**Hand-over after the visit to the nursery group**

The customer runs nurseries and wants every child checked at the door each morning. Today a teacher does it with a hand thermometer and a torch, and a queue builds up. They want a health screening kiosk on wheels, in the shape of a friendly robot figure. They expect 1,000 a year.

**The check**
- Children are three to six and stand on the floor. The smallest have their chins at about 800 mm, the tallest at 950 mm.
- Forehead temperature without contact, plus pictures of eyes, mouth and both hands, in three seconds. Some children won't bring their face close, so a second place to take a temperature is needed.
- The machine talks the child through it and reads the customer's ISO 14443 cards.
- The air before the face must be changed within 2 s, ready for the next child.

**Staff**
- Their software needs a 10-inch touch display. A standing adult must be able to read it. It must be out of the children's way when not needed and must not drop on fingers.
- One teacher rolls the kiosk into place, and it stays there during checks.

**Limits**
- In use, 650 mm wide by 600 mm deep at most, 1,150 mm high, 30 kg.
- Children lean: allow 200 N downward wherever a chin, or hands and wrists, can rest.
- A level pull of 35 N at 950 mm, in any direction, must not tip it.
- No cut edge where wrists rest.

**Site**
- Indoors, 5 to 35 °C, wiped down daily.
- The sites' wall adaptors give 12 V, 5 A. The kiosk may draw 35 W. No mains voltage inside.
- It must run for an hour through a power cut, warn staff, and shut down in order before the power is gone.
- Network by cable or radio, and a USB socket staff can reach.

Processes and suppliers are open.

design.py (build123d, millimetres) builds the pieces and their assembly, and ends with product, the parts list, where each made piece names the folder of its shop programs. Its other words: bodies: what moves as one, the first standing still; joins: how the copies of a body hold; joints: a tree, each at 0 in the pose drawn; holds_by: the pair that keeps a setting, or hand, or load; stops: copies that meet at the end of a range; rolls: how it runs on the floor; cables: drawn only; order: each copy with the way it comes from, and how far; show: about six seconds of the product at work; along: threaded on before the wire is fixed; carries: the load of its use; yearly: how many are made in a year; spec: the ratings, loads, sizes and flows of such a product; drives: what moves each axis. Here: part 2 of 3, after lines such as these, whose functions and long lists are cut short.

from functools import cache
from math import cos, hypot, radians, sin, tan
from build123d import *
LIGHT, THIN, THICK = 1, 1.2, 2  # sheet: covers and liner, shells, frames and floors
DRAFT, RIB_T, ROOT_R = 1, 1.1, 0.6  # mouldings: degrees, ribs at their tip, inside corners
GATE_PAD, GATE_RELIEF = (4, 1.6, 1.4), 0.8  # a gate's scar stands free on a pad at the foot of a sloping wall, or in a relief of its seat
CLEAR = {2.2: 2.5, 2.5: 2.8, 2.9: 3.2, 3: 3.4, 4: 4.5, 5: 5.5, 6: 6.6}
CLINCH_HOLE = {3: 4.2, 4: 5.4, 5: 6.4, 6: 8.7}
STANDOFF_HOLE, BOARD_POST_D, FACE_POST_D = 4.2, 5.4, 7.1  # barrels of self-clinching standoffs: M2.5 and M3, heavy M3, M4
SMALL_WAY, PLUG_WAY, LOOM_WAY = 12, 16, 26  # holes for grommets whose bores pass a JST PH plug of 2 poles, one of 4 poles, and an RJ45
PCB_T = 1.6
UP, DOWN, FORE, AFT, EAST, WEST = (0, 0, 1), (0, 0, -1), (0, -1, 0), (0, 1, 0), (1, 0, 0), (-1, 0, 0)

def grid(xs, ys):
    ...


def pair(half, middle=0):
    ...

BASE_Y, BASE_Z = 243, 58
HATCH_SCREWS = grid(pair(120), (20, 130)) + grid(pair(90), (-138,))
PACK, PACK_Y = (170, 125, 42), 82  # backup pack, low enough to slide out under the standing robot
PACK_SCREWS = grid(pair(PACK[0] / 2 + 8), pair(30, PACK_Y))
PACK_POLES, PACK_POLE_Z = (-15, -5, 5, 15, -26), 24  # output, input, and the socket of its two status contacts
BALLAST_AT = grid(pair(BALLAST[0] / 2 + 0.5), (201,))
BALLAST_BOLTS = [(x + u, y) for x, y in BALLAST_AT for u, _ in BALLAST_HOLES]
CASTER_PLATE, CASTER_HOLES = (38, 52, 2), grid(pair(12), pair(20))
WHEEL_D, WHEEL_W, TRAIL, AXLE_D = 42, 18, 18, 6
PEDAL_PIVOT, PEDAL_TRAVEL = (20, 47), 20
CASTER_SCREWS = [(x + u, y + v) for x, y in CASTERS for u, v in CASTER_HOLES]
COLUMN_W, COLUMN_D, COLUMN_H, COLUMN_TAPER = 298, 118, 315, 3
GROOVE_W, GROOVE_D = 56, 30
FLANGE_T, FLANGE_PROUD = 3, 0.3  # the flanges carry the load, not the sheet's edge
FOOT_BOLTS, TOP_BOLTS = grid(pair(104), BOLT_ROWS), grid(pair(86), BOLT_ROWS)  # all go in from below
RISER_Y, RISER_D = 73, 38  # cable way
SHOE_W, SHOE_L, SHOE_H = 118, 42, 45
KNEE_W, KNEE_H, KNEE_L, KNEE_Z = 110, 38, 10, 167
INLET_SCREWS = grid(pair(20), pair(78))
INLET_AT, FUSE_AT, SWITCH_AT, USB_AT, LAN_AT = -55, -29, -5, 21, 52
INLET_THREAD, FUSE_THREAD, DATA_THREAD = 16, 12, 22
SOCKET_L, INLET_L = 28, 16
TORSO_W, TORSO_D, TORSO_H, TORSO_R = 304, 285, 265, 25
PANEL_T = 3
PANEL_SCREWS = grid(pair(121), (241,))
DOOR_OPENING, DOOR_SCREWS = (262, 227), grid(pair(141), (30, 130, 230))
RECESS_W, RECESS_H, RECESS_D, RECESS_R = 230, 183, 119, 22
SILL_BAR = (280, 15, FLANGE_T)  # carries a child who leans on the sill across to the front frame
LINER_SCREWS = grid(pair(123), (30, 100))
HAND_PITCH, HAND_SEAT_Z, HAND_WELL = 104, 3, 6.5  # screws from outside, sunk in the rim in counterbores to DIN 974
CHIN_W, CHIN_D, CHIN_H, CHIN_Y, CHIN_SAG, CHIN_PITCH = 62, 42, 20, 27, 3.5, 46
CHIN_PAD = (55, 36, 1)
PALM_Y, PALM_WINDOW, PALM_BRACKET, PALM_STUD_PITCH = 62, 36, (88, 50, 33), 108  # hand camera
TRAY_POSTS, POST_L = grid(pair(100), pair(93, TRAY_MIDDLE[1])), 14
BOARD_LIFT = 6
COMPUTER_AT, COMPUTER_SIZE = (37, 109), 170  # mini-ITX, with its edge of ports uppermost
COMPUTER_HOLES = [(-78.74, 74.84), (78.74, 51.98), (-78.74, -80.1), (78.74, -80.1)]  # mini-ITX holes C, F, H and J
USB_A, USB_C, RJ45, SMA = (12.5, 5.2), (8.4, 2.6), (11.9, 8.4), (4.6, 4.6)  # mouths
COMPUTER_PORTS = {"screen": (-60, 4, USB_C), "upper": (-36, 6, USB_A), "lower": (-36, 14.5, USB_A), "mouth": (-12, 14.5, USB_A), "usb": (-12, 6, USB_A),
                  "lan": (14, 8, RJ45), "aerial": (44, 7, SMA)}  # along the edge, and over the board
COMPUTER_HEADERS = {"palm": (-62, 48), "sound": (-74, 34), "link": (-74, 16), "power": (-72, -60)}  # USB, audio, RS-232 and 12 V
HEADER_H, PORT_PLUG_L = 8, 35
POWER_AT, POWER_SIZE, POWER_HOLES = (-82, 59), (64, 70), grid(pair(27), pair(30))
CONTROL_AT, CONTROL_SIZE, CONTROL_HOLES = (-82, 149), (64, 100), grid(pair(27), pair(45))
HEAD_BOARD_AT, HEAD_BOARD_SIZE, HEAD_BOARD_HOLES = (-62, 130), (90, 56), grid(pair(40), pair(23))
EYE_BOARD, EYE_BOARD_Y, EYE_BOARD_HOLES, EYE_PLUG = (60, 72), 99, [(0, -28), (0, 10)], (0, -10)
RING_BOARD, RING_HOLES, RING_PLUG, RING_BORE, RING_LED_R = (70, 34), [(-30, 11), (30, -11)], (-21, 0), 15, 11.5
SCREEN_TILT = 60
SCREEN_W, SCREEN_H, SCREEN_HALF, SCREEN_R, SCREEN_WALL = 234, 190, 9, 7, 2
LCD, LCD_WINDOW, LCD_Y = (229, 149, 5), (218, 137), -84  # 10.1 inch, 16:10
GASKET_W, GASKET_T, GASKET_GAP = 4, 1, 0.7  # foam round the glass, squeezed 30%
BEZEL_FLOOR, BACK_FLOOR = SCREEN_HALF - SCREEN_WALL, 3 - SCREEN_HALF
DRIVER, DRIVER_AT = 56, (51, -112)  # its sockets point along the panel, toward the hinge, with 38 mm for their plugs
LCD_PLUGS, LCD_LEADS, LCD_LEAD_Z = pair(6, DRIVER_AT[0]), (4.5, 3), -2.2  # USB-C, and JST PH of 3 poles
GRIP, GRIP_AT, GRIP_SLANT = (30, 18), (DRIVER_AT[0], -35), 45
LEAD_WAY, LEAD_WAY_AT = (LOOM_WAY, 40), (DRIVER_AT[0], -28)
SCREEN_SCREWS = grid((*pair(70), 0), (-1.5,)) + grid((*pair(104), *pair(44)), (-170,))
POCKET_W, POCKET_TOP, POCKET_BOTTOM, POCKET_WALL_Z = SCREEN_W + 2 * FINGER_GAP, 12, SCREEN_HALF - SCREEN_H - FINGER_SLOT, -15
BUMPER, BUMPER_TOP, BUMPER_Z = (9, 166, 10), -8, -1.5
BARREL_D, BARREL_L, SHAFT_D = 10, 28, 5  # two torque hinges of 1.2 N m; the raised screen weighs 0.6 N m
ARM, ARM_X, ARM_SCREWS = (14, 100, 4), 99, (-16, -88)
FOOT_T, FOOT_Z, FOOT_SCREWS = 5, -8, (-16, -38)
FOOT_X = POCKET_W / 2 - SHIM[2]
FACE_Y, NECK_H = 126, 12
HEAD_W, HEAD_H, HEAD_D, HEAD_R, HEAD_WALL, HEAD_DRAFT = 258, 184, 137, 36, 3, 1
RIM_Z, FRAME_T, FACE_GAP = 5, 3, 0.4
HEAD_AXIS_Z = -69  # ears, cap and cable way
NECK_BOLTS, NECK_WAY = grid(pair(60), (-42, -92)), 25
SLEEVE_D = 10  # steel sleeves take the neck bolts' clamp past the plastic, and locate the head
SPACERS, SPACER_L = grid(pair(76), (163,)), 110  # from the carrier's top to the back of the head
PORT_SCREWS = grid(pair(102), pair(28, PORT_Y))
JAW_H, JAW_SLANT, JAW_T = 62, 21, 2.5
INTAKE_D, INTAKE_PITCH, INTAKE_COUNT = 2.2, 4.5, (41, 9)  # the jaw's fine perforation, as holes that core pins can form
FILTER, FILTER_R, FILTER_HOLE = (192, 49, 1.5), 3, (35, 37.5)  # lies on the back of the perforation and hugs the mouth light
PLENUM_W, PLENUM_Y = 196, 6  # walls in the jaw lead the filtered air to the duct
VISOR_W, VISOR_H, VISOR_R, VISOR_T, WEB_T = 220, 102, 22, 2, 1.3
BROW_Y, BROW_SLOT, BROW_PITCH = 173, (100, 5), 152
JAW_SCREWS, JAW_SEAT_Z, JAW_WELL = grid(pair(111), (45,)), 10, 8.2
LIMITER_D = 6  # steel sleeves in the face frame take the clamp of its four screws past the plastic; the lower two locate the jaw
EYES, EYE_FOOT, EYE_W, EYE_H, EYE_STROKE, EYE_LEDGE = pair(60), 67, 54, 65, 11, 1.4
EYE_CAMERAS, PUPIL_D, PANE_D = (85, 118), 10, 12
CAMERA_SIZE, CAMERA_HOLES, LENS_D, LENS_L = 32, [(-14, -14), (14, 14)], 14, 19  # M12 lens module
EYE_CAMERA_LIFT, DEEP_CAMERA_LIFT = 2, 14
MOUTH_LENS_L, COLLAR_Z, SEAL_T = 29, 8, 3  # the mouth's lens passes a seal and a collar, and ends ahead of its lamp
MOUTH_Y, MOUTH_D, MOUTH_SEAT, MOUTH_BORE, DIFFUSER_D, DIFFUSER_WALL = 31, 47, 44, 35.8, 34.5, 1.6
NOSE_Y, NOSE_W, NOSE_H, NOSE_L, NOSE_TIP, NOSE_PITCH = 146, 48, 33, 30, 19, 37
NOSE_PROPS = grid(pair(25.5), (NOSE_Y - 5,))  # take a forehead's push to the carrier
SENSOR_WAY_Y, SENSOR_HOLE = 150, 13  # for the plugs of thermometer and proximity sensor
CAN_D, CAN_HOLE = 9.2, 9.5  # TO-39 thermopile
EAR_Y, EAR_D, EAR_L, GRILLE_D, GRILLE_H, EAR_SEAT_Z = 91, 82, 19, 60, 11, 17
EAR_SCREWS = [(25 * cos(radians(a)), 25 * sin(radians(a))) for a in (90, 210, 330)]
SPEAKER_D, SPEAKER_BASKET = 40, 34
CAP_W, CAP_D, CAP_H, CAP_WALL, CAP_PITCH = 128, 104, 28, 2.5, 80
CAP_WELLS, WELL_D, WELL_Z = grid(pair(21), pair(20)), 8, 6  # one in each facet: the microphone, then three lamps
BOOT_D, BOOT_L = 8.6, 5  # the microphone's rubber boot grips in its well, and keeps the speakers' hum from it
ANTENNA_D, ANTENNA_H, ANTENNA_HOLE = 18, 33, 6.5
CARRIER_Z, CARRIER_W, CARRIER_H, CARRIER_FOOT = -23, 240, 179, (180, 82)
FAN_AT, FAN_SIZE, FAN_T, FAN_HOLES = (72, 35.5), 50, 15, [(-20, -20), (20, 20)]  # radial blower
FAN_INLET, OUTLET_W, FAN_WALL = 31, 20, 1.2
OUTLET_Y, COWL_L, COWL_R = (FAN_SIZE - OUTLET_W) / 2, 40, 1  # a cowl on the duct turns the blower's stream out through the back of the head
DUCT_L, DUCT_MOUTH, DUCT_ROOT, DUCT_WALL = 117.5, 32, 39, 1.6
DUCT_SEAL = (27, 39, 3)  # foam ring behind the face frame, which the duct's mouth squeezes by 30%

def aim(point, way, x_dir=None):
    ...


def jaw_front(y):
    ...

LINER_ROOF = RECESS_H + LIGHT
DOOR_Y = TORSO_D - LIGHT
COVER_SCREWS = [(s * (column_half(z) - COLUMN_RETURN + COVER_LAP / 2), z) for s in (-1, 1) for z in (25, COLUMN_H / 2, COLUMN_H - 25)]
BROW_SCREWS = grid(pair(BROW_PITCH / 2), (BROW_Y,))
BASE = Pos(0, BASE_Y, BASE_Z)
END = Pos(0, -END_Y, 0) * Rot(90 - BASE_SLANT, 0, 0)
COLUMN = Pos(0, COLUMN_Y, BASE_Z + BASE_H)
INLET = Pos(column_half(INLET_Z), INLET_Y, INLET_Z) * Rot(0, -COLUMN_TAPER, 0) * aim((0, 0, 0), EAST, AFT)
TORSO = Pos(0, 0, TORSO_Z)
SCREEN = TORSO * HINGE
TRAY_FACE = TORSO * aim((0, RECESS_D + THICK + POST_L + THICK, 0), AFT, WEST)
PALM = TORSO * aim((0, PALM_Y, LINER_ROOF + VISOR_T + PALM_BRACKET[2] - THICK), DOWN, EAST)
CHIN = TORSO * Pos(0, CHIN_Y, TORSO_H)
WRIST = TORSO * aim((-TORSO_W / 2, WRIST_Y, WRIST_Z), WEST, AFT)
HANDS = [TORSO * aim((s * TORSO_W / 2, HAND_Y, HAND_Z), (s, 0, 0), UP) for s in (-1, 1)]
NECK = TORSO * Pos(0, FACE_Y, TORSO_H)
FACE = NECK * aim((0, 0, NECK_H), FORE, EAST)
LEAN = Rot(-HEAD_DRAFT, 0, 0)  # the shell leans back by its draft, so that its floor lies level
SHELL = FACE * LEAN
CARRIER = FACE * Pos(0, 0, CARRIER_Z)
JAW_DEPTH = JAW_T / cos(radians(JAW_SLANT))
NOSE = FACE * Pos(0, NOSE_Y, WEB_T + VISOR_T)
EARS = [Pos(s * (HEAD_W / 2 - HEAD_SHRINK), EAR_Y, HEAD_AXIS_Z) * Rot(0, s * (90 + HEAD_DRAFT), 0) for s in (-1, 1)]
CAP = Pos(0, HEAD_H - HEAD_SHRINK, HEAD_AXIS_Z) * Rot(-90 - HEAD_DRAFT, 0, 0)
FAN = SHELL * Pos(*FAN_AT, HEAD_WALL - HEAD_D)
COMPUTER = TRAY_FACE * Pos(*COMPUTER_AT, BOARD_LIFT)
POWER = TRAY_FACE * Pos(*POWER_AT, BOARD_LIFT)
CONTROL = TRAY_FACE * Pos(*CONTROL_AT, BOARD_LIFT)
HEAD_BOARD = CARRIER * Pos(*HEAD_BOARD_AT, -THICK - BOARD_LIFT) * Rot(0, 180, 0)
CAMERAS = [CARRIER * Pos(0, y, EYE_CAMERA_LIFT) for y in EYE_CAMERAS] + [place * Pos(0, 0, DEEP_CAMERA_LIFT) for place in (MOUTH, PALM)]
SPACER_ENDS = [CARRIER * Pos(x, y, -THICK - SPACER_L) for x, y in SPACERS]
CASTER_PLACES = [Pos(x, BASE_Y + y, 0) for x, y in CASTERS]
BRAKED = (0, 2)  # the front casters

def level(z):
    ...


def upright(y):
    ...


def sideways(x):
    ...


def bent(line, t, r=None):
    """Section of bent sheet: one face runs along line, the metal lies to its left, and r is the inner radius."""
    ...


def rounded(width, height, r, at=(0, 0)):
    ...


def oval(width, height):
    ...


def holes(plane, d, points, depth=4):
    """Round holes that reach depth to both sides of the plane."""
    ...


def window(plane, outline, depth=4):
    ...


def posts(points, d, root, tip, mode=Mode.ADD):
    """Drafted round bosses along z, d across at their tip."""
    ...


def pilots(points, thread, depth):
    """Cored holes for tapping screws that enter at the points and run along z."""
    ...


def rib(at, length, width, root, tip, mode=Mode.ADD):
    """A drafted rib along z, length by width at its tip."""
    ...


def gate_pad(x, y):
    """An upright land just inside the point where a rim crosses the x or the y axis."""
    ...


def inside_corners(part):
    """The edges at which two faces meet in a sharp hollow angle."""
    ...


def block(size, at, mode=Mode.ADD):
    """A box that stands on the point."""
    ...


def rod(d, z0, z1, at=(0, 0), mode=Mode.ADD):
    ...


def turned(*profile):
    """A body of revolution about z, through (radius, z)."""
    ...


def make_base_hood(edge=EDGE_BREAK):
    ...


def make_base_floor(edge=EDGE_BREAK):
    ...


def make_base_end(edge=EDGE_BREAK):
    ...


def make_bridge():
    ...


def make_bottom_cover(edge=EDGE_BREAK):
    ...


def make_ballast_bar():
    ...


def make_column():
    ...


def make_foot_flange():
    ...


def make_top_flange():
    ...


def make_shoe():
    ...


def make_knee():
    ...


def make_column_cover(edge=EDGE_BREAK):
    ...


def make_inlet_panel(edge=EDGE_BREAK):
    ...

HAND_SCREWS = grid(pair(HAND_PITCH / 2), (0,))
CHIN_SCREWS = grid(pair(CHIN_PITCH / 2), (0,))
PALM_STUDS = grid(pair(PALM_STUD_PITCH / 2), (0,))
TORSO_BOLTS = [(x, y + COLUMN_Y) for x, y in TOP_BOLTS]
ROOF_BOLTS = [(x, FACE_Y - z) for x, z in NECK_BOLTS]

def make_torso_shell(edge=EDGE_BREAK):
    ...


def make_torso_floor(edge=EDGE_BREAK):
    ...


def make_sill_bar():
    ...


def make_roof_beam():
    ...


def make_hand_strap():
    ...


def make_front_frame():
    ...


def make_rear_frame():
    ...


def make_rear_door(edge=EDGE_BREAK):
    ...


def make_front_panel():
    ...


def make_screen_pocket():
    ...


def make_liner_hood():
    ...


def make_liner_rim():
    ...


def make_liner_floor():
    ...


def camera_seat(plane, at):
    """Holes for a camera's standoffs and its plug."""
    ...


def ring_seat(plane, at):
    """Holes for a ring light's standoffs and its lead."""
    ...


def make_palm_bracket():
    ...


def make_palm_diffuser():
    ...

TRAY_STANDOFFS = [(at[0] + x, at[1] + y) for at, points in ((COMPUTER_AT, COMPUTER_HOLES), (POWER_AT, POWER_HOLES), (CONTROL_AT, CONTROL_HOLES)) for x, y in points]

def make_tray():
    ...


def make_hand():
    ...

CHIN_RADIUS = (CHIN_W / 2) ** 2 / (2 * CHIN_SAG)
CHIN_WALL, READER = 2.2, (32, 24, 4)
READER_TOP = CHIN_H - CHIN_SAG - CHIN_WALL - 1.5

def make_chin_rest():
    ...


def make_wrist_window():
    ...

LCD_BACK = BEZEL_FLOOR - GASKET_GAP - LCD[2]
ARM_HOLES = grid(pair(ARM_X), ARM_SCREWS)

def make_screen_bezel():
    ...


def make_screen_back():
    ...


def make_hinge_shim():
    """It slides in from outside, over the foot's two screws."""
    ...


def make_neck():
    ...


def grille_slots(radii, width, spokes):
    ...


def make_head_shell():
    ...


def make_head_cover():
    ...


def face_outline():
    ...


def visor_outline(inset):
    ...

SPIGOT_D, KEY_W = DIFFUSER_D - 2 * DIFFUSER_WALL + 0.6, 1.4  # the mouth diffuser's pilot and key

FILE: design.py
def make_face_frame():
    """Its web lies behind the whole visor, as a seat for the eye lenses and the cameras' panes."""
    with BuildPart() as frame:
        extrude(face_outline(), amount=FRAME_T)
        extrude(level(WEB_T) * visor_outline(0), amount=FRAME_T, mode=Mode.SUBTRACT)
        for x in EYES:
            window(Plane(Pos(x, EYE_FOOT)), eye_outline(EYE_LEDGE))
        holes(Plane.XY, PUPIL_D, [(0, y) for y in EYE_CAMERAS])
        nose_seat()
        with BuildSketch():
            with Locations((0, BROW_Y)):
                SlotOverall(*BROW_SLOT)
        extrude(amount=FRAME_T, mode=Mode.SUBTRACT)
        holes(Plane.XY, LIMITER_D - 0.1, BROW_SCREWS + JAW_SCREWS)
        posts([(0, MOUTH_Y)], SPIGOT_D, FRAME_T, FRAME_T + 2)
        block((KEY_W + 0.8, 6, 2), (0, MOUTH_Y - SPIGOT_D / 2, FRAME_T), Mode.SUBTRACT)
        posts([(0, MOUTH_Y)], SPIGOT_D - 3, FRAME_T + 2, 0, Mode.SUBTRACT)
        holes(Plane.XY, DUCT_SEAL[0], [FAN_AT])
    return frame.part


def eye_outline(play):
    """One eye's arch, standing on y = 0."""
    with BuildSketch() as eye:
        Ellipse(EYE_W / 2 - play, EYE_H - play)
        Ellipse(EYE_W / 2 - EYE_STROKE + play, EYE_H - EYE_STROKE + play, mode=Mode.SUBTRACT)
        split(bisect_by=upright(play), keep=Keep.BOTTOM)
        fillet(eye.vertices().group_by(Axis.Y)[0], 4 - play)
    return eye.sketch


NOSE_SCREWS = grid(pair(NOSE_PITCH / 2), (0,))


def nose_seat():
    """Holes for the nose's screws and the thermometer's plug."""
    holes(Plane.XY, CLEAR[2.2], [(x, NOSE_Y) for x, _ in NOSE_SCREWS])
    holes(Plane.XY, SENSOR_HOLE, [(0, NOSE_Y)])


def make_visor():
    with BuildPart() as visor:
        extrude(visor_outline(0.4), amount=VISOR_T)
        for x in EYES:
            window(Plane(Pos(x, EYE_FOOT)), eye_outline(0))
        holes(Plane.XY, PANE_D + 0.3, [(0, y) for y in EYE_CAMERAS])
        nose_seat()
    return visor.part


def make_eye_lens():
    with BuildPart() as lens:
        extrude(eye_outline(0.2), amount=VISOR_T)
    return lens.part


def jaw_plane(lift=0, y=0):
    """The jaw's front, moved forward by lift, for a piece whose origin is at the height y."""
    return Plane((0, 0, jaw_front(y) + lift), x_dir=EAST, z_dir=(0, sin(radians(JAW_SLANT)), cos(radians(JAW_SLANT))))


def make_jaw():
    reach = jaw_front(0)
    intake = [(p.position.X, MOUTH_Y + p.position.Y) for p in GridLocations(INTAKE_PITCH, INTAKE_PITCH, *INTAKE_COUNT) if p.position.length > MOUTH_D / 2 + INTAKE_D]
    with BuildPart() as jaw:
        extrude(face_outline(), amount=reach)
        split(bisect_by=upright(JAW_H), keep=Keep.TOP)
        split(bisect_by=jaw_plane(-JAW_DEPTH), keep=Keep.TOP)
        posts(JAW_SCREWS, 11.5, reach, FRAME_T)
        rib((0, PLENUM_Y), PLENUM_W + 4, 1.2, reach, FRAME_T)
        for x in pair(PLENUM_W / 2):
            rib((x, PLENUM_Y + 26), 1.2, 52, reach, FRAME_T)
        split(bisect_by=jaw_plane(), keep=Keep.BOTTOM)
        fillet(inside_corners(jaw.part), ROOT_R)
        posts(JAW_SCREWS, JAW_WELL, reach, JAW_SEAT_Z, Mode.SUBTRACT)
        posts(JAW_SCREWS, LIMITER_D + 0.3, FRAME_T, JAW_SEAT_Z, Mode.SUBTRACT)
        holes(Plane.XY, MOUTH_SEAT + 0.2, [(0, MOUTH_Y)], reach)
        holes(Plane.XY, INTAKE_D, intake, reach)
    return jaw.part


def make_filter():
    with BuildPart() as pad:
        extrude(rounded(*FILTER[:2], FILTER_R), amount=-FILTER[2])
        window(Plane.XY, oval(*FILTER_HOLE))
    return pad.part


def make_mouth_ring():
    reach = jaw_front(0)
    with BuildPart() as ring:
        for d, back, front in ((MOUTH_SEAT, -1.8, 0), (MOUTH_D, 0, 1.2)):
            with BuildPart():
                rod(d, 0, reach + 2)
                split(bisect_by=jaw_plane(back, MOUTH_Y), keep=Keep.TOP)
                split(bisect_by=jaw_plane(front, MOUTH_Y), keep=Keep.BOTTOM)
        holes(Plane.XY, MOUTH_BORE, [(0, 0)], reach + 2)
    return ring.part


def make_mouth_diffuser():
    reach, wall, bore = jaw_front(0), DIFFUSER_WALL, LENS_D + 0.5
    with BuildPart() as diffuser:
        posts([(0, 0)], DIFFUSER_D, FRAME_T, reach)
        split(bisect_by=jaw_plane(0.8, MOUTH_Y), keep=Keep.BOTTOM)
        with BuildPart(mode=Mode.SUBTRACT):
            posts([(0, 0)], DIFFUSER_D - 2 * wall, FRAME_T, reach)
            split(bisect_by=jaw_plane(0.8 - wall, MOUTH_Y), keep=Keep.BOTTOM)
            posts([(0, 0)], bore + 2 * wall, reach, COLLAR_Z, Mode.SUBTRACT)
        fillet(inside_corners(diffuser.part), ROOT_R)
        with BuildPart():
            rib((0, -SPIGOT_D / 2), KEY_W, 2, reach, FRAME_T + 0.2)
            split(bisect_by=jaw_plane(0, MOUTH_Y), keep=Keep.BOTTOM)
        posts([(0, 0)], bore, reach, COLLAR_Z, Mode.SUBTRACT)
    return diffuser.part


NOSE_WALL = 2.2


def nose_body(wall):
    with BuildPart() as body:
        with BuildSketch():
            RectangleRounded(NOSE_W - 2 * wall, NOSE_H - 2 * wall, 13 - wall)
        with BuildSketch(level(NOSE_L - wall)):
            RectangleRounded(NOSE_TIP + 2 - 1.2 * wall, NOSE_TIP - 1.6 * wall, 8.5 - wall)
        loft(ruled=True)
    return body.part


def make_nose():
    with BuildPart() as nose:
        add(nose_body(0))
        fillet(nose.faces().sort_by(Axis.Z)[-1].edges(), 2.5)
        with BuildPart(mode=Mode.SUBTRACT):
            add(nose_body(NOSE_WALL))
            for x, _ in NOSE_SCREWS:
                rib((x * 1.15, 0), 10, 4.4, NOSE_L, 0, Mode.SUBTRACT)
        pilots(NOSE_SCREWS, 2.2, 7)
        holes(level(NOSE_L), CAN_HOLE, [(0, 0)])
        gate_pad(0, -NOSE_H / 2)
    return nose.part


def make_ear():
    r, top, bore, wall = EAR_D / 2, GRILLE_D / 2 + 0.2, SPEAKER_BASKET / 2 + 0.2, 2.5
    with BuildPart() as ear:
        with BuildSketch(Plane.XZ):
            with BuildLine():
                SagittaArc((r, 0), (top + 1.6, EAR_L), 0.8)
                Polyline((top + 1.6, EAR_L), (top, EAR_L), (top, EAR_SEAT_Z), (bore, EAR_SEAT_Z), (bore, EAR_SEAT_Z - wall), (top + 0.2, EAR_SEAT_Z - wall))
                SagittaArc((top + 0.2, EAR_SEAT_Z - wall), (r - 3, 0), -0.5)
                Line((r - 3, 0), (r, 0))
            make_face()
        revolve(axis=Axis.Z)
        posts(EAR_SCREWS, 6, EAR_SEAT_Z - wall, 0)
        fillet(inside_corners(ear.part).filter_by_position(Axis.Z, 0, EAR_SEAT_Z - 1), ROOT_R)
        pilots(EAR_SCREWS, 2.9, 14)
        gate_pad(0, -r)
        rib((GRILLE_D / 2 - GRILLE_WALL, 0), 2 * GRILLE_WALL, GATE_PAD[0], EAR_SEAT_Z, EAR_SEAT_Z - GATE_RELIEF, Mode.SUBTRACT)  # for the grille's gate
    return ear.part


GRILLE_WALL = 1.8


def grille_dome(wall):
    r, rim = GRILLE_D / 2 - wall, 4 - 0.6 * wall
    with BuildPart() as dome:
        with BuildSketch(Plane.XZ):
            with BuildLine():
                Polyline((0, GRILLE_H - wall), (0, 0), (r, 0), (r - 0.1, rim))
                TangentArc((0, GRILLE_H - wall), (r - 0.1, rim), tangent=(1, 0))
            make_face()
        revolve(axis=Axis.Z)
    return dome.part


def make_ear_grille():
    with BuildPart() as grille:
        add(grille_dome(0))
        add(grille_dome(GRILLE_WALL), mode=Mode.SUBTRACT)
        window(Plane.XY, grille_slots((7, 14, 21), 2.2, 3), GRILLE_H)
    return grille.part


CAP_SCREWS = grid(pair(CAP_PITCH / 2), (0,))


def cap_body(wall):
    """Two crossed vaults over a rhombus."""
    half = CAP_W * CAP_D / (2 * hypot(CAP_W, CAP_D))
    with BuildSketch() as vault:
        with BuildLine():
            ThreePointArc((half, 0), (0.66 * half, 17.5), (0.28 * half, CAP_H))
            Line((0.28 * half, CAP_H), (0, CAP_H))
            mirror(about=Plane.YZ)
            Polyline((half, 0), (half, -10), (-half, -10), (-half, 0))
        make_face()
        if wall:
            offset(amount=-wall, kind=Kind.INTERSECTION)
    with BuildPart() as body:
        for side, mode in ((1, Mode.ADD), (-1, Mode.INTERSECT)):
            extrude(Plane((0, 0, 0), x_dir=(CAP_D, side * CAP_W, 0), z_dir=(side * CAP_W, -CAP_D, 0)) * vault.sketch, amount=CAP_W, both=True, mode=mode)
        split(bisect_by=Plane.XY, keep=Keep.TOP)
    return body.part


def cap_moulding():
    with BuildPart() as cap:
        add(cap_body(0))
        with BuildPart(mode=Mode.SUBTRACT):
            add(cap_body(CAP_WALL))
            posts(CAP_SCREWS, 6, CAP_H, 0, Mode.SUBTRACT)
            posts(CAP_WELLS, WELL_D + 4.5, CAP_H, WELL_Z, Mode.SUBTRACT)
        pilots(CAP_SCREWS, 2.9, 15)
        posts(CAP_WELLS, WELL_D + 0.1, CAP_H, WELL_Z, Mode.SUBTRACT)
    return cap.part


def make_cap():
    with BuildPart() as cap:
        add(cap_moulding())
        holes(level(CAP_H), ANTENNA_HOLE, [(0, 0)])
    return cap.part


FACE_STANDOFFS = BROW_SCREWS + JAW_SCREWS + NOSE_PROPS
EYE_STANDOFFS = [(x + u, EYE_BOARD_Y + v) for x in EYES for u, v in EYE_BOARD_HOLES]
EYE_WAYS = [(x + EYE_PLUG[0], EYE_BOARD_Y + EYE_PLUG[1]) for x in EYES]
HEAD_BOARD_STANDOFFS = [(HEAD_BOARD_AT[0] + x, HEAD_BOARD_AT[1] + y) for x, y in HEAD_BOARD_HOLES]


def make_carrier():
    plate, foot = level(CARRIER_Z), upright(HEAD_WALL)
    x, heel, low = CARRIER_W / 2, CARRIER_FOOT[0] / 2, 16
    with BuildPart() as carrier:
        line = [(HEAD_WALL, CARRIER_Z - CARRIER_FOOT[1]), (HEAD_WALL, CARRIER_Z), (low, CARRIER_Z)]
        extrude(Plane.YZ * bent(line[::-1], THICK), amount=heel, both=True)
        with BuildSketch(plate) as outline:
            Polygon((-heel, low), (heel, low), (x - 15, low), (x, low + 20), (x, CARRIER_H), (-x, CARRIER_H), (-x, low + 20), (15 - x, low), align=None)
            fillet(outline.vertices().group_by(Axis.Y)[-1], 32)
        extrude(amount=-THICK)
        for y in (*EYE_CAMERAS, MOUTH_Y):
            camera_seat(plate, (0, y))
        ring_seat(plate, (0, MOUTH_Y))
        holes(plate, STANDOFF_HOLE, EYE_STANDOFFS)
        holes(plate, BOARD_POST_D, HEAD_BOARD_STANDOFFS)
        holes(plate, FACE_POST_D, FACE_STANDOFFS)
        holes(plate, CLEAR[4], SPACERS)
        holes(plate, SMALL_WAY, EYE_WAYS)
        holes(plate, PLUG_WAY, [(0, SENSOR_WAY_Y)])
        holes(plate, DUCT_MOUTH + 5, [FAN_AT])
        holes(foot, CLINCH_HOLE[5], NECK_BOLTS)
        window(foot * Pos(0, HEAD_AXIS_Z - CARRIER_FOOT[1] / 2), oval(NECK_WAY + 7, CARRIER_FOOT[1] + NECK_WAY + 7))  # open to the rear, so that it draws out past the cables
    return carrier.part


DUCT_END = Plane(Pos(0, 0, DUCT_L) * LEAN.inverse())  # its mouth lies flat on the seal


def make_duct():
    flange, outlet = 2.5, (-FAN_SIZE / 2 - 0.2, OUTLET_Y)
    with BuildPart() as duct:
        rib(outlet, 2 * COWL_L, OUTLET_W, 0, -FAN_T)
        fillet(duct.edges().filter_by_position(Axis.Z, 1 - FAN_T, -1), COWL_R + DUCT_WALL)
        cowl_roof = duct.faces().sort_by(Axis.Z)[-1]
        with BuildPart(mode=Mode.SUBTRACT) as room:
            rib(outlet, 2 * (COWL_L - DUCT_WALL), OUTLET_W - 2 * DUCT_WALL, -FAN_T, 0)
            fillet(room.edges().filter_by_position(Axis.Z, 1 - FAN_T, 1), COWL_R)
        split(bisect_by=Plane(Pos(*outlet) * Rot(0, 90 + DRAFT, 0)), keep=Keep.BOTTOM)
        extrude(cowl_roof, amount=flange, dir=UP)
        fillet(duct.edges().group_by(Axis.Z)[-1], 2 * COWL_R)
        extrude(rounded(FAN_SIZE + 2, FAN_SIZE + 2, 4), amount=flange)
        Cone(DUCT_ROOT / 2, DUCT_MOUTH / 2, DUCT_L + 1, align=(Align.CENTER, Align.CENTER, Align.MIN))
        posts(FAN_HOLES, 7.4, flange, 9)
        fillet(inside_corners(duct.part).filter_by_position(Axis.Z, flange, DUCT_L), ROOT_R)
        Cone(DUCT_ROOT / 2 - DUCT_WALL, DUCT_MOUTH / 2 - DUCT_WALL, DUCT_L + 1, align=(Align.CENTER, Align.CENTER, Align.MIN), mode=Mode.SUBTRACT)
        split(bisect_by=DUCT_END, keep=Keep.BOTTOM)
        pilots(FAN_HOLES, 2.9, 7.5)
    return duct.part


# ---------------------------------------------------------------- circuit boards
def bare_board(size, screws, bore=0):
    with BuildPart() as board:
        extrude(rounded(*size, 2), amount=PCB_T)
        holes(Plane.XY, 3.2, screws)
        if bore:
            holes(Plane.XY, bore, [(0, 0)])
    return board.part


def make_power_board():
    return bare_board(POWER_SIZE, POWER_HOLES)


def make_control_board():
    return bare_board(CONTROL_SIZE, CONTROL_HOLES)


def make_head_board():
    return bare_board(HEAD_BOARD_SIZE, HEAD_BOARD_HOLES)


def make_eye_board():
    return bare_board(EYE_BOARD, EYE_BOARD_HOLES)


def make_ring_board():
    return bare_board(RING_BOARD, RING_HOLES, RING_BORE)


# ---------------------------------------------------------------- bought units, by their outsides
CROWN_Z, FORK_HALF, FORK_T = 50, WHEEL_W / 2 + 1, 1.6


def make_caster_plate():
    with BuildPart() as plate:
        extrude(level(BASE_Z) * rounded(*CASTER_PLATE[:2], 4), amount=-CASTER_PLATE[2])
        add(turned((0, CROWN_Z - 3), (7, CROWN_Z - 3), (7, CROWN_Z - 0.05), (4, CROWN_Z - 0.05), (4, CROWN_Z + 2), (13, CROWN_Z + 2), (15, CROWN_Z + 4), (15, BASE_Z - 1), (0, BASE_Z - 1)))
        holes(level(BASE_Z), CLEAR[5], CASTER_HOLES, 2)
    return plate.part


def make_caster_fork():
    axle = (TRAIL, WHEEL_D / 2)
    with BuildPart() as fork:
        rod(32, CROWN_Z, CROWN_Z + 2)
        with BuildSketch(upright(FORK_HALF + FORK_T), upright(-FORK_HALF)):
            Polygon((-11, CROWN_Z + 1), (-9, 40), (TRAIL - 5, axle[1] - 4), (TRAIL + 6, axle[1]), (TRAIL + 7, CROWN_Z + 1), align=None)
            with Locations(axle):
                Circle(6.5)
        extrude(amount=FORK_T)
        with BuildSketch(Plane.XZ):
            with Locations(axle):
                Circle(AXLE_D / 2)
            with Locations(PEDAL_PIVOT):
                Circle(1.5)
        extrude(amount=FORK_HALF + FORK_T + 1, both=True)
        holes(level(CROWN_Z), 8.1, [(0, 0)], 2)
    return fork.part


def make_caster_wheel():
    r, half = WHEEL_D / 2, WHEEL_W / 2
    with BuildPart() as wheel:
        with BuildSketch() as section:
            Polygon((AXLE_D / 2 + 0.05, -half - 0.8), (6, -half - 0.8), (7, 2 - half), (13, 2 - half), (14, -half), (r, -half), (r, half), (14, half), (13, half - 2), (7, half - 2),
                    (6, half + 0.8), (AXLE_D / 2 + 0.05, half + 0.8), align=None)
            fillet(section.vertices().group_by(Axis.X)[-1], 3)
        revolve(axis=Axis.Y)
    return wheel.part


def make_caster_brake():
    x, z = PEDAL_PIVOT
    with BuildPart() as pedal:
        with BuildSketch(Plane.XZ):
            with Locations(PEDAL_PIVOT):
                Circle(3)
            Polygon((x, z - 2), (x + 16, z - 2), (x + 37, z), (x + 38, z + 3), (x, z + 3), align=None)
        extrude(amount=FORK_HALF - 0.2, both=True)
        with BuildPart():
            with BuildSketch(Plane.XZ):
                Polygon((x + 8, z - 1), (x + 10, z - 6), (x + 16, z - 9), (x + 16, z - 1), align=None)
            extrude(amount=5, both=True)
            with Locations(Pos(x, 0, z) * Rot(0, -PEDAL_TRAVEL, 0) * Pos(TRAIL - x, 0, WHEEL_D / 2 - z) * Rot(90, 0, 0)):
                Cylinder(WHEEL_D / 2, WHEEL_W, mode=Mode.SUBTRACT)
        holes(Plane.XZ, 3.1, [PEDAL_PIVOT], FORK_HALF)
    return pedal.part


def make_backup_pack():
    with BuildPart() as pack:
        extrude(rounded(*PACK[:2], 4), amount=PACK[2])
        extrude(rounded(PACK[0] + 32, PACK[1] - 16, 4), amount=3)
        block((64, 10, 14), (0, -PACK[1] / 2 - 5, PACK_POLE_Z - 7))
        holes(Plane.XY, CLEAR[4], [(x, y - PACK_Y) for x, y in PACK_SCREWS])
    return pack.part


def panel_socket(thread, mouth, proud, length=SOCKET_L):
    """A round panel part with its flange on z = 0, its thread through the panel and its terminals behind."""
    r = thread / 2
    with BuildPart() as socket:
        add(turned((0, -length), (r - 1.5, -length), (r - 1.5, -12), (r, -11), (r, 0), (r + 2, 0), (r + 2, proud - 0.6), (r + 1.4, proud), (0, proud)))
        extrude(level(proud) * mouth, amount=-min(proud + 6, 9), mode=Mode.SUBTRACT)
    return socket.part


def hex_nut(thread, flats, height):
    with BuildPart() as nut:
        with BuildSketch():
            RegularPolygon(flats / 2, 6, major_radius=False)
            Circle(thread / 2, mode=Mode.SUBTRACT)
        extrude(amount=height)
    return nut.part


def make_rocker_switch():
    with BuildPart() as switch:
        block((19, 12.7, 11), (0, 0, -11))
        block((7.8, 4.8, 6), (0, 0, -17))
        block((21, 15, 2), (0, 0, 0))
        with BuildSketch(Plane.XZ):
            Polygon((-8.3, 2), (8.3, 2), (8.3, 5), (-8.3, 3), align=None)
            for side in (-1, 1):
                Polygon((side * 9, -THIN), (side * 10.1, -THIN), (side * 9, -9), align=None)
        extrude(amount=5, both=True)
    return switch.part


@cache
def grommet(hole, t=THICK):
    """For a hole in sheet that lies on z = 0."""
    r, lip = hole / 2, 1.5
    return turned((r - lip, -1.5), (r + lip / 2, -1.5), (r + lip, 0), (r, 0), (r, t), (r + lip, t), (r + lip / 2, t + 1.5), (r - lip, t + 1.5))


def make_oval_grommet():
    width, height = LEAD_WAY
    with BuildPart() as ring:
        extrude(oval(width, height), amount=THIN)
        for z in (-1.5, THIN):
            extrude(level(z) * oval(width + 5, height + 5), amount=1.5)
        window(Plane.XY, oval(width - 4, height - 4))
    return ring.part


def make_cord_grip():
    wall = SCREEN_HALF + BACK_FLOOR
    with BuildPart() as grip:
        extrude(oval(*GRIP), amount=wall)
        for z in (-1.5, wall):
            extrude(level(z) * oval(GRIP[0] + 2, GRIP[1] + 2), amount=1.5)
        for x, d in zip(LCD_PLUGS, LCD_LEADS):
            holes(Plane(Pos(x - GRIP_AT[0], 0, wall / 2) * Rot(GRIP_SLANT, 0, 0)), d, [(0, 0)], 4 * wall)
            holes(upright(-GRIP[1] / 2), d, [(x - GRIP_AT[0], wall + 2.2)], 6)  # lead-in
    return grip.part


def make_screen_bumper():
    width, length, height = BUMPER
    with BuildPart() as bumper:
        with BuildSketch(Plane.XZ) as section:
            Rectangle(width, height, align=(Align.MIN, Align.MIN))
            fillet(section.vertices().group_by(Axis.X)[-1], 3)
        extrude(amount=length / 2, both=True)
    return bumper.part


DOG_X, DOG_L = SCREEN_W / 2 + 1, 3


def hinge_dog(x, start, arc):
    """A sector round the shaft; the dogs of a hinge's two halves are its stops."""
    with BuildPart() as dog:
        with BuildSketch():
            with Locations((x, SHAFT_D / 2 + 0.05)):
                Rectangle(DOG_L, (BARREL_D - SHAFT_D) / 2 - 0.05, align=(Align.MIN, Align.MIN))
        revolve(axis=Axis.X, revolution_arc=arc)
    return dog.part.rotate(Axis.X, start)

def make_hinge_arm(side):
    """The half of a torque hinge that lies in the screen."""
    with BuildPart() as arm:
        block(ARM, (ARM_X, 4 - ARM[1] / 2, BACK_FLOOR))
        with Locations(aim((DOG_X - BARREL_L / 2, 0, 0), EAST)):
            Cylinder(BARREL_D / 2, BARREL_L)
        holes(sideways(DOG_X), SHAFT_D + 0.05, [(0, 0)], BARREL_L - 2)
        add(hinge_dog(DOG_X, SCREEN_TILT, 180 - SCREEN_TILT))
        holes(level(BACK_FLOOR), 4, grid((ARM_X,), ARM_SCREWS), ARM[2])
        if side < 0:
            mirror(about=Plane.YZ, mode=Mode.REPLACE)
    return arm.part


def make_hinge_foot(side):
    """The half that is screwed to the pocket's side, with the shaft."""
    wall, collar = FOOT_X, DOG_X + DOG_L + 0.1
    with BuildPart() as foot:
        extrude(sideways(wall) * rounded(12 - FOOT_SCREWS[1], 11, 3, (FOOT_SCREWS[1] / 2, FOOT_Z)), amount=-FOOT_T)
        chamfer(foot.faces().sort_by(Axis.X)[-1].edges(), 0.8)  # lead-in
        with BuildSketch(sideways(wall)):
            Circle(BARREL_D / 2 + 1)
        extrude(amount=-FOOT_T)
        shaft, r = DOG_X - BARREL_L + 3, BARREL_D / 2 + 0.3
        add(aim((0, 0, 0), EAST) * turned((0, shaft), (SHAFT_D / 2, shaft), (SHAFT_D / 2, collar), (r, collar), (r, wall - 1), (0, wall - 1)))
        add(hinge_dog(DOG_X + 0.1, 180, 180))
        holes(sideways(wall), 4, grid(FOOT_SCREWS, (FOOT_Z,)), FOOT_T)
        if side < 0:
            mirror(about=Plane.YZ, mode=Mode.REPLACE)
    return foot.part


def make_screen_gasket():
    width, height = LCD[0] - 2, LCD[1] - 2
    with BuildPart() as gasket:
        block((width, height, GASKET_T), (0, 0, 0))
        block((width - 2 * GASKET_W, height - 2 * GASKET_W, GASKET_T), (0, 0, 0), Mode.SUBTRACT)
    return gasket.part


def make_computer():
    with BuildPart() as computer:
        extrude(rounded(COMPUTER_SIZE, COMPUTER_SIZE, 2), amount=PCB_T)
        holes(Plane.XY, 4, COMPUTER_HOLES)
        block((80, 70, 5), (5, 0, PCB_T))
        for x in range(-33, 44, 7):
            block((1.5, 70, 22), (x - 0.5, 0, PCB_T + 5))
        block((68, 30, 5), (5, -58, PCB_T))  # memory
        block((22, 80, 4), (64, -10, PCB_T))  # solid-state drive
        for x, y in COMPUTER_HEADERS.values():
            block((6, 13, HEADER_H), (x, y, PCB_T))
        for x, z, (width, height) in COMPUTER_PORTS.values():
            block((width + 2, 17, z + height / 2 + 1 - PCB_T), (x, COMPUTER_SIZE / 2 - 8.5, PCB_T))
        for x, z, mouth in COMPUTER_PORTS.values():
            window(upright(COMPUTER_SIZE / 2), rounded(*mouth, 0.5, (x, z)), 8)
    return computer.part


def make_touch_panel():
    with BuildPart() as panel:
        block(LCD, (0, LCD_Y, LCD_BACK))
        block((DRIVER, DRIVER, 6), (*DRIVER_AT, LCD_BACK - 6))
        for x, mouth in zip(LCD_PLUGS, (USB_C, (7.9, 4))):
            window(upright(DRIVER_AT[1] + DRIVER / 2), rounded(*mouth, 0.5, (x, LCD_LEAD_Z)), 6)
    return panel.part


def make_camera(lens=LENS_L):
    with BuildPart() as camera:
        extrude(rounded(CAMERA_SIZE, CAMERA_SIZE, 2), amount=PCB_T)
        holes(Plane.XY, 2.7, CAMERA_HOLES + [(-x, y) for x, y in CAMERA_HOLES])
        block((16, 16, 2.2), (0, 0, PCB_T))
        neck, tip, r = PCB_T + 11, PCB_T + lens, LENS_D / 2
        add(turned((0, PCB_T), (6, PCB_T), (6, neck), (r, neck), (r, tip - 0.6), (r - 0.6, tip), (4, tip), (4, tip - 0.2), (0, tip - 0.2)))
        block((8, 4, 4), (0, 0, -4))
    return camera.part


@cache
def make_pane():
    return turned((0, 0), (PANE_D / 2, 0), (PANE_D / 2, VISOR_T), (0, VISOR_T))


def make_chin_pad():
    width, depth, t = CHIN_PAD
    with BuildPart() as pad:
        with BuildSketch(Plane.XZ):
            with Locations((0, CHIN_RADIUS)):
                Circle(CHIN_RADIUS)
                Circle(CHIN_RADIUS - t, mode=Mode.SUBTRACT)
        extrude(amount=depth, both=True)
        extrude(rounded(width, depth, 3), amount=CHIN_H, both=True, mode=Mode.INTERSECT)
    return pad.part


def make_thermometer():
    return turned((0, -7), (4, -7), (4, -1.6), (6, -1.6), (6, 0), (CAN_D / 2, 0), (CAN_D / 2, 2), (2, 2), (2, 1.6), (0, 1.6))


def make_proximity_sensor():
    with BuildPart() as sensor:
        block((BROW_SLOT[0] + 10, 10, 3), (0, 0, -3))
        extrude(oval(BROW_SLOT[0] - 0.3, BROW_SLOT[1] - 0.3), amount=FRAME_T - 0.5)  # its window fills the brow's slot
        block((10, 6, 4), (0, -2, -7))
    return sensor.part


def make_card_reader():
    with BuildPart() as reader:
        block((*READER[:2], PCB_T), (0, 0, -PCB_T))
        block((10, 8, READER[2]), (0, 0, -READER[2]))
    return reader.part


def make_speaker():
    r, basket = SPEAKER_D / 2, SPEAKER_BASKET / 2
    return turned((0, -9), (10, -9), (10, -4), (basket, -2), (basket, 0), (r, 0), (r, 2), (r - 2, 2), (7, -1), (0, 0.5))


def cap_insert(crown):
    """A lamp or the microphone, pushed up into its well as far as its flange."""
    r = WELL_D / 2
    with BuildPart() as insert:
        add(turned((0, -1), (r + 0.5, -1), (r + 0.5, 0), (r, 0), (r, 11), (0, 11)))
        fillet(insert.faces().sort_by(Axis.Z)[-1].edges(), crown)
    return insert.part


def make_microphone():
    with BuildPart() as microphone:
        add(cap_insert(1))
        add(turned((0, 0), (BOOT_D / 2, 0), (BOOT_D / 2, BOOT_L), (WELL_D / 2, BOOT_L + 1), (0, BOOT_L + 1)))
    return microphone.part


def make_antenna():
    with BuildPart() as antenna:
        add(turned((0, -10), (3, -10), (3, 0), (ANTENNA_D / 2, 0), (ANTENNA_D / 2 - 0.3, 5), (3.6, ANTENNA_H), (0, ANTENNA_H)))
        fillet(antenna.faces().sort_by(Axis.Z)[-1].edges(), 3)
    return antenna.part


def make_fan_frame():
    """The blower's case: air enters at the middle of its face and leaves at one side."""
    r, wall = FAN_SIZE / 2, FAN_WALL
    with BuildPart() as frame:
        with BuildSketch():
            Circle(r)
            with Locations((-r / 2, OUTLET_Y)):
                Rectangle(r, OUTLET_W)
            SlotCenterPoint((0, 0), FAN_HOLES[1], 7)
        extrude(amount=FAN_T)
        with BuildSketch(level(wall)):
            Circle(r - wall)
            with Locations((-r / 2, OUTLET_Y)):
                Rectangle(r, OUTLET_W - 2 * wall)
        extrude(amount=FAN_T - 2 * wall, mode=Mode.SUBTRACT)
        holes(level(FAN_T), FAN_INLET, [(0, 0)], wall)
        holes(Plane.XY, CLEAR[3], FAN_HOLES, FAN_T)
        add(turned((0, 0), (7, 0), (7, 7), (1.5, 7), (1.5, 3), (0, 3)))  # stator and bearing
    return frame.part


def make_fan_rotor():
    with BuildPart() as rotor:
        add(turned((0, 3.05), (1.45, 3.05), (1.45, 7.3), (7.4, 7.3), (7.4, 2), (20, 2), (20, 2.8), (9, 2.8), (9, 9), (0, 9)))
        with Locations((0, 0, 7.5)):
            with PolarLocations(17.5, 18):
                Box(4.6, 0.7, 10.6, rotation=(0, 0, 25))
    return rotor.part


# ---------------------------------------------------------------- standard parts
@cache
def screw(kind, d, length):
    """Cap, button, pan or tapping screw; its head bears on z = 0."""
    across, high = {("cap", 3): (5.5, 3), ("cap", 5): (8.5, 5), ("cap", 6): (10, 6), ("button", 3): (5.7, 1.65), ("button", 4): (7.6, 2.2), ("button", 5): (9.5, 2.75),
                    ("pan", 2.5): (5, 2.1), ("pan", 3): (5.6, 2.4), ("tapping", 2.2): (4.2, 1.8), ("tapping", 2.9): (5.5, 2.4)}[kind, d]
    tip, point = (0.1 * d, 0.8 * d) if kind == "tapping" else (0.38 * d, 0.12 * d)
    rim, crown = {"cap": (0.9, 0.45), "button": (0.2, 0.28)}.get(kind, (0.5, 0.3))
    with BuildPart() as part:
        add(turned((0, -length), (tip, -length), (d / 2, point - length), (d / 2, 0), (across / 2, 0), (across / 2, rim * high), (crown * across, high), (0, high)))
        with BuildSketch(level(high)):
            if kind in ("cap", "button"):
                RegularPolygon(d * (0.41 if kind == "cap" else 0.31), 6, major_radius=False)
            else:
                Rectangle(0.5 * across, 0.2 * d)
                Rectangle(0.2 * d, 0.5 * across)
        extrude(amount=-0.6 * high, mode=Mode.SUBTRACT)
    return part.part


@cache
def sleeve(bore, outside, z0, z1):
    """Seals, standoffs and sleeves."""
    return turned((bore / 2, z0), (outside / 2, z0), (outside / 2, z1), (bore / 2, z1))


def standoff(d, lift, barrel=STANDOFF_HOLE):
    return sleeve(d, barrel, 0, lift + THICK)


@cache
def clinch_nut(d):
    across, high = {3: (6.3, 1.5), 4: (7.9, 2), 5: (8.7, 2), 6: (11, 4)}[d]
    shank = CLINCH_HOLE[d] / 2
    return turned((d / 2, -0.9), (shank, -0.9), (shank, 0), (across / 2, 0), (across / 2, high), (d / 2, high))


@cache
def dowel(d, length):
    return turned((0, 0), (0.4 * d, 0), (d / 2, 0.1 * d), (d / 2, length - 0.1 * d), (0.4 * d, length), (0, length))


@cache
def limiter(bore, outside, length):
    """A steel sleeve that takes a screw's clamp past plastic."""
    r = outside / 2
    lead_in = outside / 25
    return turned((bore / 2, 0), (r - lead_in, 0), (r, lead_in), (r, length - lead_in), (r - lead_in, length), (bore / 2, length))


def on(place, z, points, way=UP):
    """Places at points of a plane z above place, looking along way."""
    return [place * aim((x, y, z), way) for x, y in points]


def across_y(place, y, points, way):
    return [place * aim((x, y, z), way) for x, z in points]


if __name__ == "__main__":
    base_end, shoe, knee, hand, ear, ear_grille, eye_lens = make_base_end(), make_shoe(), make_knee(), make_hand(), make_ear(), make_ear_grille(), make_eye_lens()
    caster_plate, caster_fork, caster_wheel, caster_brake = make_caster_plate(), make_caster_fork(), make_caster_wheel(), make_caster_brake()
    bumper, shim, eye_board, ring_board, camera = make_screen_bumper(), make_hinge_shim(), make_eye_board(), make_ring_board(), make_camera()
    thermometer, speaker, data_nut = make_thermometer(), make_speaker(), hex_nut(DATA_THREAD, 26, 4)
    hand_strap, spacer, ballast_bar, neck_sleeve, lamp = make_hand_strap(), hex_nut(4, 7, SPACER_L), make_ballast_bar(), limiter(5.3, SLEEVE_D, NECK_H + HEAD_WALL), cap_insert(3)
    panel = COLUMN * INLET

    assembly = Compound(children=[
        BASE * make_base_floor(),  # Base floor-1
        BASE * make_bridge(),  # Bridge-1
        BASE * make_base_hood(),  # Base hood-1
        *[BASE * Rot(0, 0, turn) * END * base_end for turn in (0, 180)],  # Base end
        *[p * clinch_nut(5) for p in on(BASE, THICK, CASTER_SCREWS)],  # Caster nut
        *[p * clinch_nut(4) for p in on(BASE, THICK, HATCH_SCREWS)],  # Hatch nut
        *[p * caster_plate for p in CASTER_PLACES],  # Caster plate
        *[p * caster_fork for p in CASTER_PLACES],  # Caster fork
        *[p * Pos(TRAIL, 0, WHEEL_D / 2) * caster_wheel for p in CASTER_PLACES],  # Caster wheel
        *[CASTER_PLACES[k] * caster_brake for k in BRAKED],  # Caster brake
        *[p * screw("button", 5, 8) for p in on(BASE, -CASTER_PLATE[2], CASTER_SCREWS, DOWN)],  # Caster screw
        *[p * ballast_bar for p in on(BASE, THICK, BALLAST_AT)],  # Ballast bar
        *[p * screw("cap", 6, 12) for p in on(BASE, 0, BALLAST_BOLTS, DOWN)],  # Ballast bolt
        BASE * make_bottom_cover(),  # Bottom cover-1
        *[p * screw("button", 4, 6) for p in on(BASE, -LIGHT, HATCH_SCREWS, DOWN)],  # Hatch screw
        BASE * Pos(0, PACK_Y, 0) * make_backup_pack(),  # Backup pack-1
        *[p * clinch_nut(4) for p in on(BASE, -LIGHT, PACK_SCREWS, DOWN)],  # Pack nut
        *[p * screw("button", 4, 6) for p in on(BASE, 3, PACK_SCREWS)],  # Pack screw

        COLUMN * make_column(),  # Column-1
        COLUMN * make_foot_flange(),  # Foot flange-1
        COLUMN * Pos(0, 0, COLUMN_H - FLANGE_T) * make_top_flange(),  # Top flange-1
        *[COLUMN * aim((x, -SHOE_L, SHOE_H / 2 + FLANGE_PROUD), AFT, WEST) * shoe for x in pair((GROOVE_W + SHOE_W) / 2)],  # Shoe
        *[COLUMN * aim((x, -KNEE_L, KNEE_Z + KNEE_H / 2), AFT, WEST) * knee for x in pair((GROOVE_W + KNEE_W) / 2)],  # Knee
        *[p * clinch_nut(6) for p in on(COLUMN, FLANGE_T, FOOT_BOLTS)],  # Foot nut
        *[p * clinch_nut(6) for p in on(TORSO, THICK, TORSO_BOLTS)],  # Torso nut
        *[p * screw("cap", 6, 12) for p in on(COLUMN, -THIN - THICK, FOOT_BOLTS, DOWN)],  # Foot bolt
        *[p * screw("cap", 6, 12) for p in on(COLUMN, COLUMN_H - FLANGE_T, TOP_BOLTS, DOWN)],  # Torso bolt
        *[COLUMN * Pos(0, RISER_Y, z) * grommet(LOOM_WAY) for z in (-THIN - THICK, COLUMN_H)],  # Grommet
        COLUMN * Location(upright(COLUMN_D + LIGHT)) * make_column_cover(),  # Column cover-1
        *[p * clinch_nut(4) for p in across_y(COLUMN, COLUMN_D - THIN, COVER_SCREWS, FORE)],  # Cover nut
        *[p * screw("button", 4, 6) for p in across_y(COLUMN, COLUMN_D + LIGHT, COVER_SCREWS, AFT)],  # Cover screw
        panel * make_inlet_panel(),  # Inlet panel-1
        *[p * clinch_nut(3) for p in on(panel, -THIN, INLET_SCREWS, DOWN)],  # Inlet panel nut
        *[p * screw("button", 3, 6) for p in on(panel, THIN, INLET_SCREWS)],  # Inlet panel screw
        panel * Pos(0, INLET_AT, THIN) * panel_socket(INLET_THREAD, rounded(12, 12, 5.9), 3, INLET_L),  # Power inlet-1
        panel * aim((0, INLET_AT, 0), DOWN) * hex_nut(INLET_THREAD, 19, 3),  # Inlet nut-1
        panel * Pos(0, FUSE_AT, THIN) * panel_socket(FUSE_THREAD, rounded(8, 1.2, 0.3), 4),  # Fuse holder-1
        panel * aim((0, FUSE_AT, 0), DOWN) * hex_nut(FUSE_THREAD, 15, 3),  # Fuse nut-1
        panel * Pos(0, SWITCH_AT, THIN) * make_rocker_switch(),  # Main switch-1
        panel * Pos(0, USB_AT, THIN) * panel_socket(DATA_THREAD, rounded(12.5, 5.2, 0.5), 2),  # USB socket-1
        panel * Pos(0, LAN_AT, THIN) * panel_socket(DATA_THREAD, rounded(12, 10, 0.5), 2),  # Ethernet socket-1
        *[panel * aim((0, y, 0), DOWN, EAST) * data_nut for y in (USB_AT, LAN_AT)],  # Socket nut

        TORSO * make_torso_shell(),  # Torso shell-1
        TORSO * make_torso_floor(),  # Torso floor-1
        TORSO * Pos(0, PANEL_T + THICK + SILL_BAR[1] / 2, -SILL_BAR[2]) * make_sill_bar(),  # Sill bar-1
        TORSO * Location(upright(PANEL_T + THICK)) * make_front_frame(),  # Front frame-1
        TORSO * Location(upright(DOOR_Y)) * make_rear_frame(),  # Rear frame-1
        SCREEN * make_screen_pocket(),  # Screen pocket-1
        SCREEN * Pos(*LEAD_WAY_AT, POCKET_WALL_Z - THIN) * make_oval_grommet(),  # Oval grommet-1
        CHIN * Pos(0, 0, -THIN) * make_roof_beam(),  # Roof beam-1
        CHIN * Pos(0, 0, -THIN) * grommet(PLUG_WAY, THIN),  # Chin grommet-1
        *[p * Pos(0, 0, -THIN - THICK) * hand_strap for p in HANDS],  # Hand strap
        TORSO * Location(upright(PANEL_T)) * make_front_panel(),  # Front panel-1
        *[p * clinch_nut(4) for p in across_y(TORSO, PANEL_T + THICK, PANEL_SCREWS, AFT)],  # Panel nut
        *[p * screw("button", 4, 8) for p in across_y(TORSO, 0, PANEL_SCREWS, FORE)],  # Panel screw
        TORSO * Location(upright(TORSO_D)) * make_rear_door(),  # Rear door-1
        *[p * clinch_nut(4) for p in across_y(TORSO, DOOR_Y - THICK, DOOR_SCREWS, FORE)],  # Door nut
        *[p * screw("button", 4, 6) for p in across_y(TORSO, TORSO_D, DOOR_SCREWS, AFT)],  # Door screw
        *[p * hand for p in HANDS],  # Hand
        *[p * clinch_nut(3) for place in HANDS for p in on(place, -THIN - THICK, HAND_SCREWS, DOWN)],  # Hand nut
        *[p * screw("cap", 3, 8) for place in HANDS for p in on(place, HAND_SEAT_Z, HAND_SCREWS)],  # Hand screw
        CHIN * make_chin_rest(),  # Chin rest-1
        CHIN * Pos(0, 0, CHIN_H - CHIN_SAG) * make_chin_pad(),  # Chin pad-1
        CHIN * Pos(0, 0, READER_TOP) * make_card_reader(),  # Card reader-1
        *[p * screw("tapping", 2.9, 13) for p in on(CHIN, -THIN - THICK, CHIN_SCREWS, DOWN)],  # Chin screw
        WRIST * make_wrist_window(),  # Wrist window-1
        *[p * thermometer for p in (NOSE * Pos(0, 0, NOSE_L - NOSE_WALL), WRIST)],  # Thermometer

        TORSO * make_liner_floor(),  # Liner floor-1
        TORSO * make_liner_hood(),  # Liner hood-1
        TORSO * Location(upright(PANEL_T + LIGHT)) * make_liner_rim(),  # Liner rim-1
        *[p * clinch_nut(4) for p in on(TORSO, 2 * THICK, LINER_SCREWS)],  # Liner nut
        *[p * screw("button", 4, 8) for p in on(TORSO, 0, LINER_SCREWS, DOWN)],  # Liner screw
        *[p * sleeve(4, 8, 0, POST_L) for p in on(TRAY_FACE, -THICK - POST_L, TRAY_POSTS)],  # Tray post
        *[p * dowel(3, 10) for p in on(TORSO * Pos(0, PALM_Y, 0), RECESS_H, PALM_STUDS)],  # Palm stud
        *[p * hex_nut(3, 5.5, 2.4) for p in on(TORSO * Pos(0, PALM_Y, 0), LINER_ROOF + VISOR_T + THICK, PALM_STUDS)],  # Palm nut
        TORSO * Pos(0, PALM_Y, LINER_ROOF) * make_palm_diffuser(),  # Palm diffuser-1
        PALM * make_palm_bracket(),  # Palm bracket-1
        TRAY_FACE * make_tray(),  # Tray-1
        *[p * screw("button", 4, 8) for p in on(TRAY_FACE, 0, TRAY_POSTS)],  # Tray screw
        *[p * standoff(3, BOARD_LIFT, BOARD_POST_D) for p in on(TRAY_FACE, -THICK, TRAY_STANDOFFS) + on(CARRIER, 0, HEAD_BOARD_STANDOFFS, DOWN)],  # Board standoff
        COMPUTER * make_computer(),  # Computer-1
        POWER * make_power_board(),  # Power board-1
        CONTROL * make_control_board(),  # Control board-1
        *[p * screw("pan", 3, 6) for p in on(TRAY_FACE, BOARD_LIFT + PCB_T, TRAY_STANDOFFS) + on(HEAD_BOARD, PCB_T, HEAD_BOARD_HOLES)],  # Board screw

        SCREEN * make_screen_bezel(),  # Screen bezel-1
        SCREEN * Pos(0, LCD_Y, BEZEL_FLOOR - GASKET_T) * make_screen_gasket(),  # Screen gasket-1
        SCREEN * make_touch_panel(),  # Touch panel-1
        SCREEN * make_screen_back(),  # Screen back-1
        SCREEN * Pos(*GRIP_AT, -SCREEN_HALF) * make_cord_grip(),  # Cord grip-1
        *[p * screw("tapping", 2.9, 9.5) for p in on(SCREEN, -3, SCREEN_SCREWS, DOWN)],  # Screen screw
        *[SCREEN * Pos(0, BUMPER_TOP - BUMPER[1] / 2, BUMPER_Z) * Rot(0, 0, turn) * Pos(SCREEN_W / 2 - 0.1, 0, 0) * bumper for turn in (180, 0)],  # Screen bumper
        SCREEN * make_hinge_arm(-1),  # Front hinge arm-1
        SCREEN * make_hinge_foot(-1),  # Front hinge foot-1
        SCREEN * make_hinge_arm(1),  # Rear hinge arm-1
        SCREEN * make_hinge_foot(1),  # Rear hinge foot-1
        *[SCREEN * Location(sideways(x)) * shim for x in (-POCKET_W / 2, FOOT_X)],  # Hinge shim
        *[p * screw("button", 4, 8) for p in on(SCREEN, -SCREEN_HALF, ARM_HOLES, DOWN)],  # Arm screw
        *[SCREEN * aim((s * (POCKET_W / 2 + THIN), y, FOOT_Z), (s, 0, 0)) * screw("button", 4, 8) for s in (-1, 1) for y in FOOT_SCREWS],  # Hinge screw

        NECK * make_neck(),  # Neck-1
        *[p * screw("cap", 5, 22) for p in across_y(FACE, -NECK_H - THIN, NECK_BOLTS, FORE)],  # Neck bolt
        *[p * neck_sleeve for p in on(TORSO, TORSO_H, ROOF_BOLTS)],  # Neck sleeve
        SHELL * make_head_shell(),  # Head shell-1
        SHELL * Pos(0, 0, -HEAD_D) * make_head_cover(),  # Head cover-1
        *[p * screw("tapping", 2.9, 9.5) for p in on(SHELL, -HEAD_D, PORT_SCREWS, DOWN)],  # Head cover screw
        *[SHELL * p * ear for p in EARS],  # Ear
        *[SHELL * p * Pos(0, 0, EAR_SEAT_Z) * speaker for p in EARS],  # Speaker
        *[SHELL * p * Pos(0, 0, EAR_SEAT_Z) * ear_grille for p in EARS],  # Ear grille
        *[p * screw("tapping", 2.9, 9.5) for place in EARS for p in on(SHELL * place, -HEAD_WALL, EAR_SCREWS, DOWN)],  # Ear screw
        SHELL * CAP * make_cap(),  # Cap-1
        SHELL * CAP * Pos(0, 0, CAP_H) * make_antenna(),  # Antenna-1
        SHELL * CAP * aim((0, 0, CAP_H - CAP_WALL), DOWN) * hex_nut(6, 10, 3),  # Antenna nut-1
        SHELL * CAP * Pos(*CAP_WELLS[0], WELL_Z) * make_microphone(),  # Microphone-1
        *[p * lamp for p in on(SHELL * CAP, WELL_Z, CAP_WELLS[1:])],  # Cap lamp
        *[p * screw("tapping", 2.9, 9.5) for p in on(SHELL * CAP, -HEAD_WALL, CAP_SCREWS, DOWN)],  # Cap screw
        FAN * make_fan_frame(),  # Fan frame-1
        FAN * make_fan_rotor(),  # Fan rotor-1
        FAN * Pos(0, 0, FAN_T) * make_duct(),  # Duct-1
        *[p * screw("tapping", 2.9, 25) for p in on(FAN, -HEAD_WALL, FAN_HOLES, DOWN)],  # Fan screw
        FACE * make_carrier(),  # Carrier-1
        *[p * clinch_nut(5) for p in across_y(FACE, HEAD_WALL + THICK, NECK_BOLTS, AFT)],  # Neck nut
        *[p * standoff(4, -CARRIER_Z, FACE_POST_D) for p in on(CARRIER, -THICK, FACE_STANDOFFS)],  # Face standoff
        *[p * spacer for p in SPACER_ENDS],  # Head spacer
        *[p * screw("button", 4, 8) for p in on(CARRIER, 0, SPACERS) + on(CARRIER, -THICK - SPACER_L - HEAD_WALL, SPACERS, DOWN)],  # Spacer screw
        *[p * standoff(2.5, EYE_CAMERA_LIFT) for place in CAMERAS[:2] for p in on(place, -EYE_CAMERA_LIFT - THICK, CAMERA_HOLES)],  # Short camera standoff
        *[p * standoff(2.5, DEEP_CAMERA_LIFT) for place in CAMERAS[2:] for p in on(place, -DEEP_CAMERA_LIFT - THICK, CAMERA_HOLES)],  # Long camera standoff
        *[p * camera for p in (*CAMERAS[:2], CAMERAS[3])],  # Camera
        CAMERAS[2] * make_camera(MOUTH_LENS_L),  # Mouth camera-1
        *[p * screw("pan", 2.5, 5) for place in CAMERAS for p in on(place, PCB_T, CAMERA_HOLES)],  # Camera screw
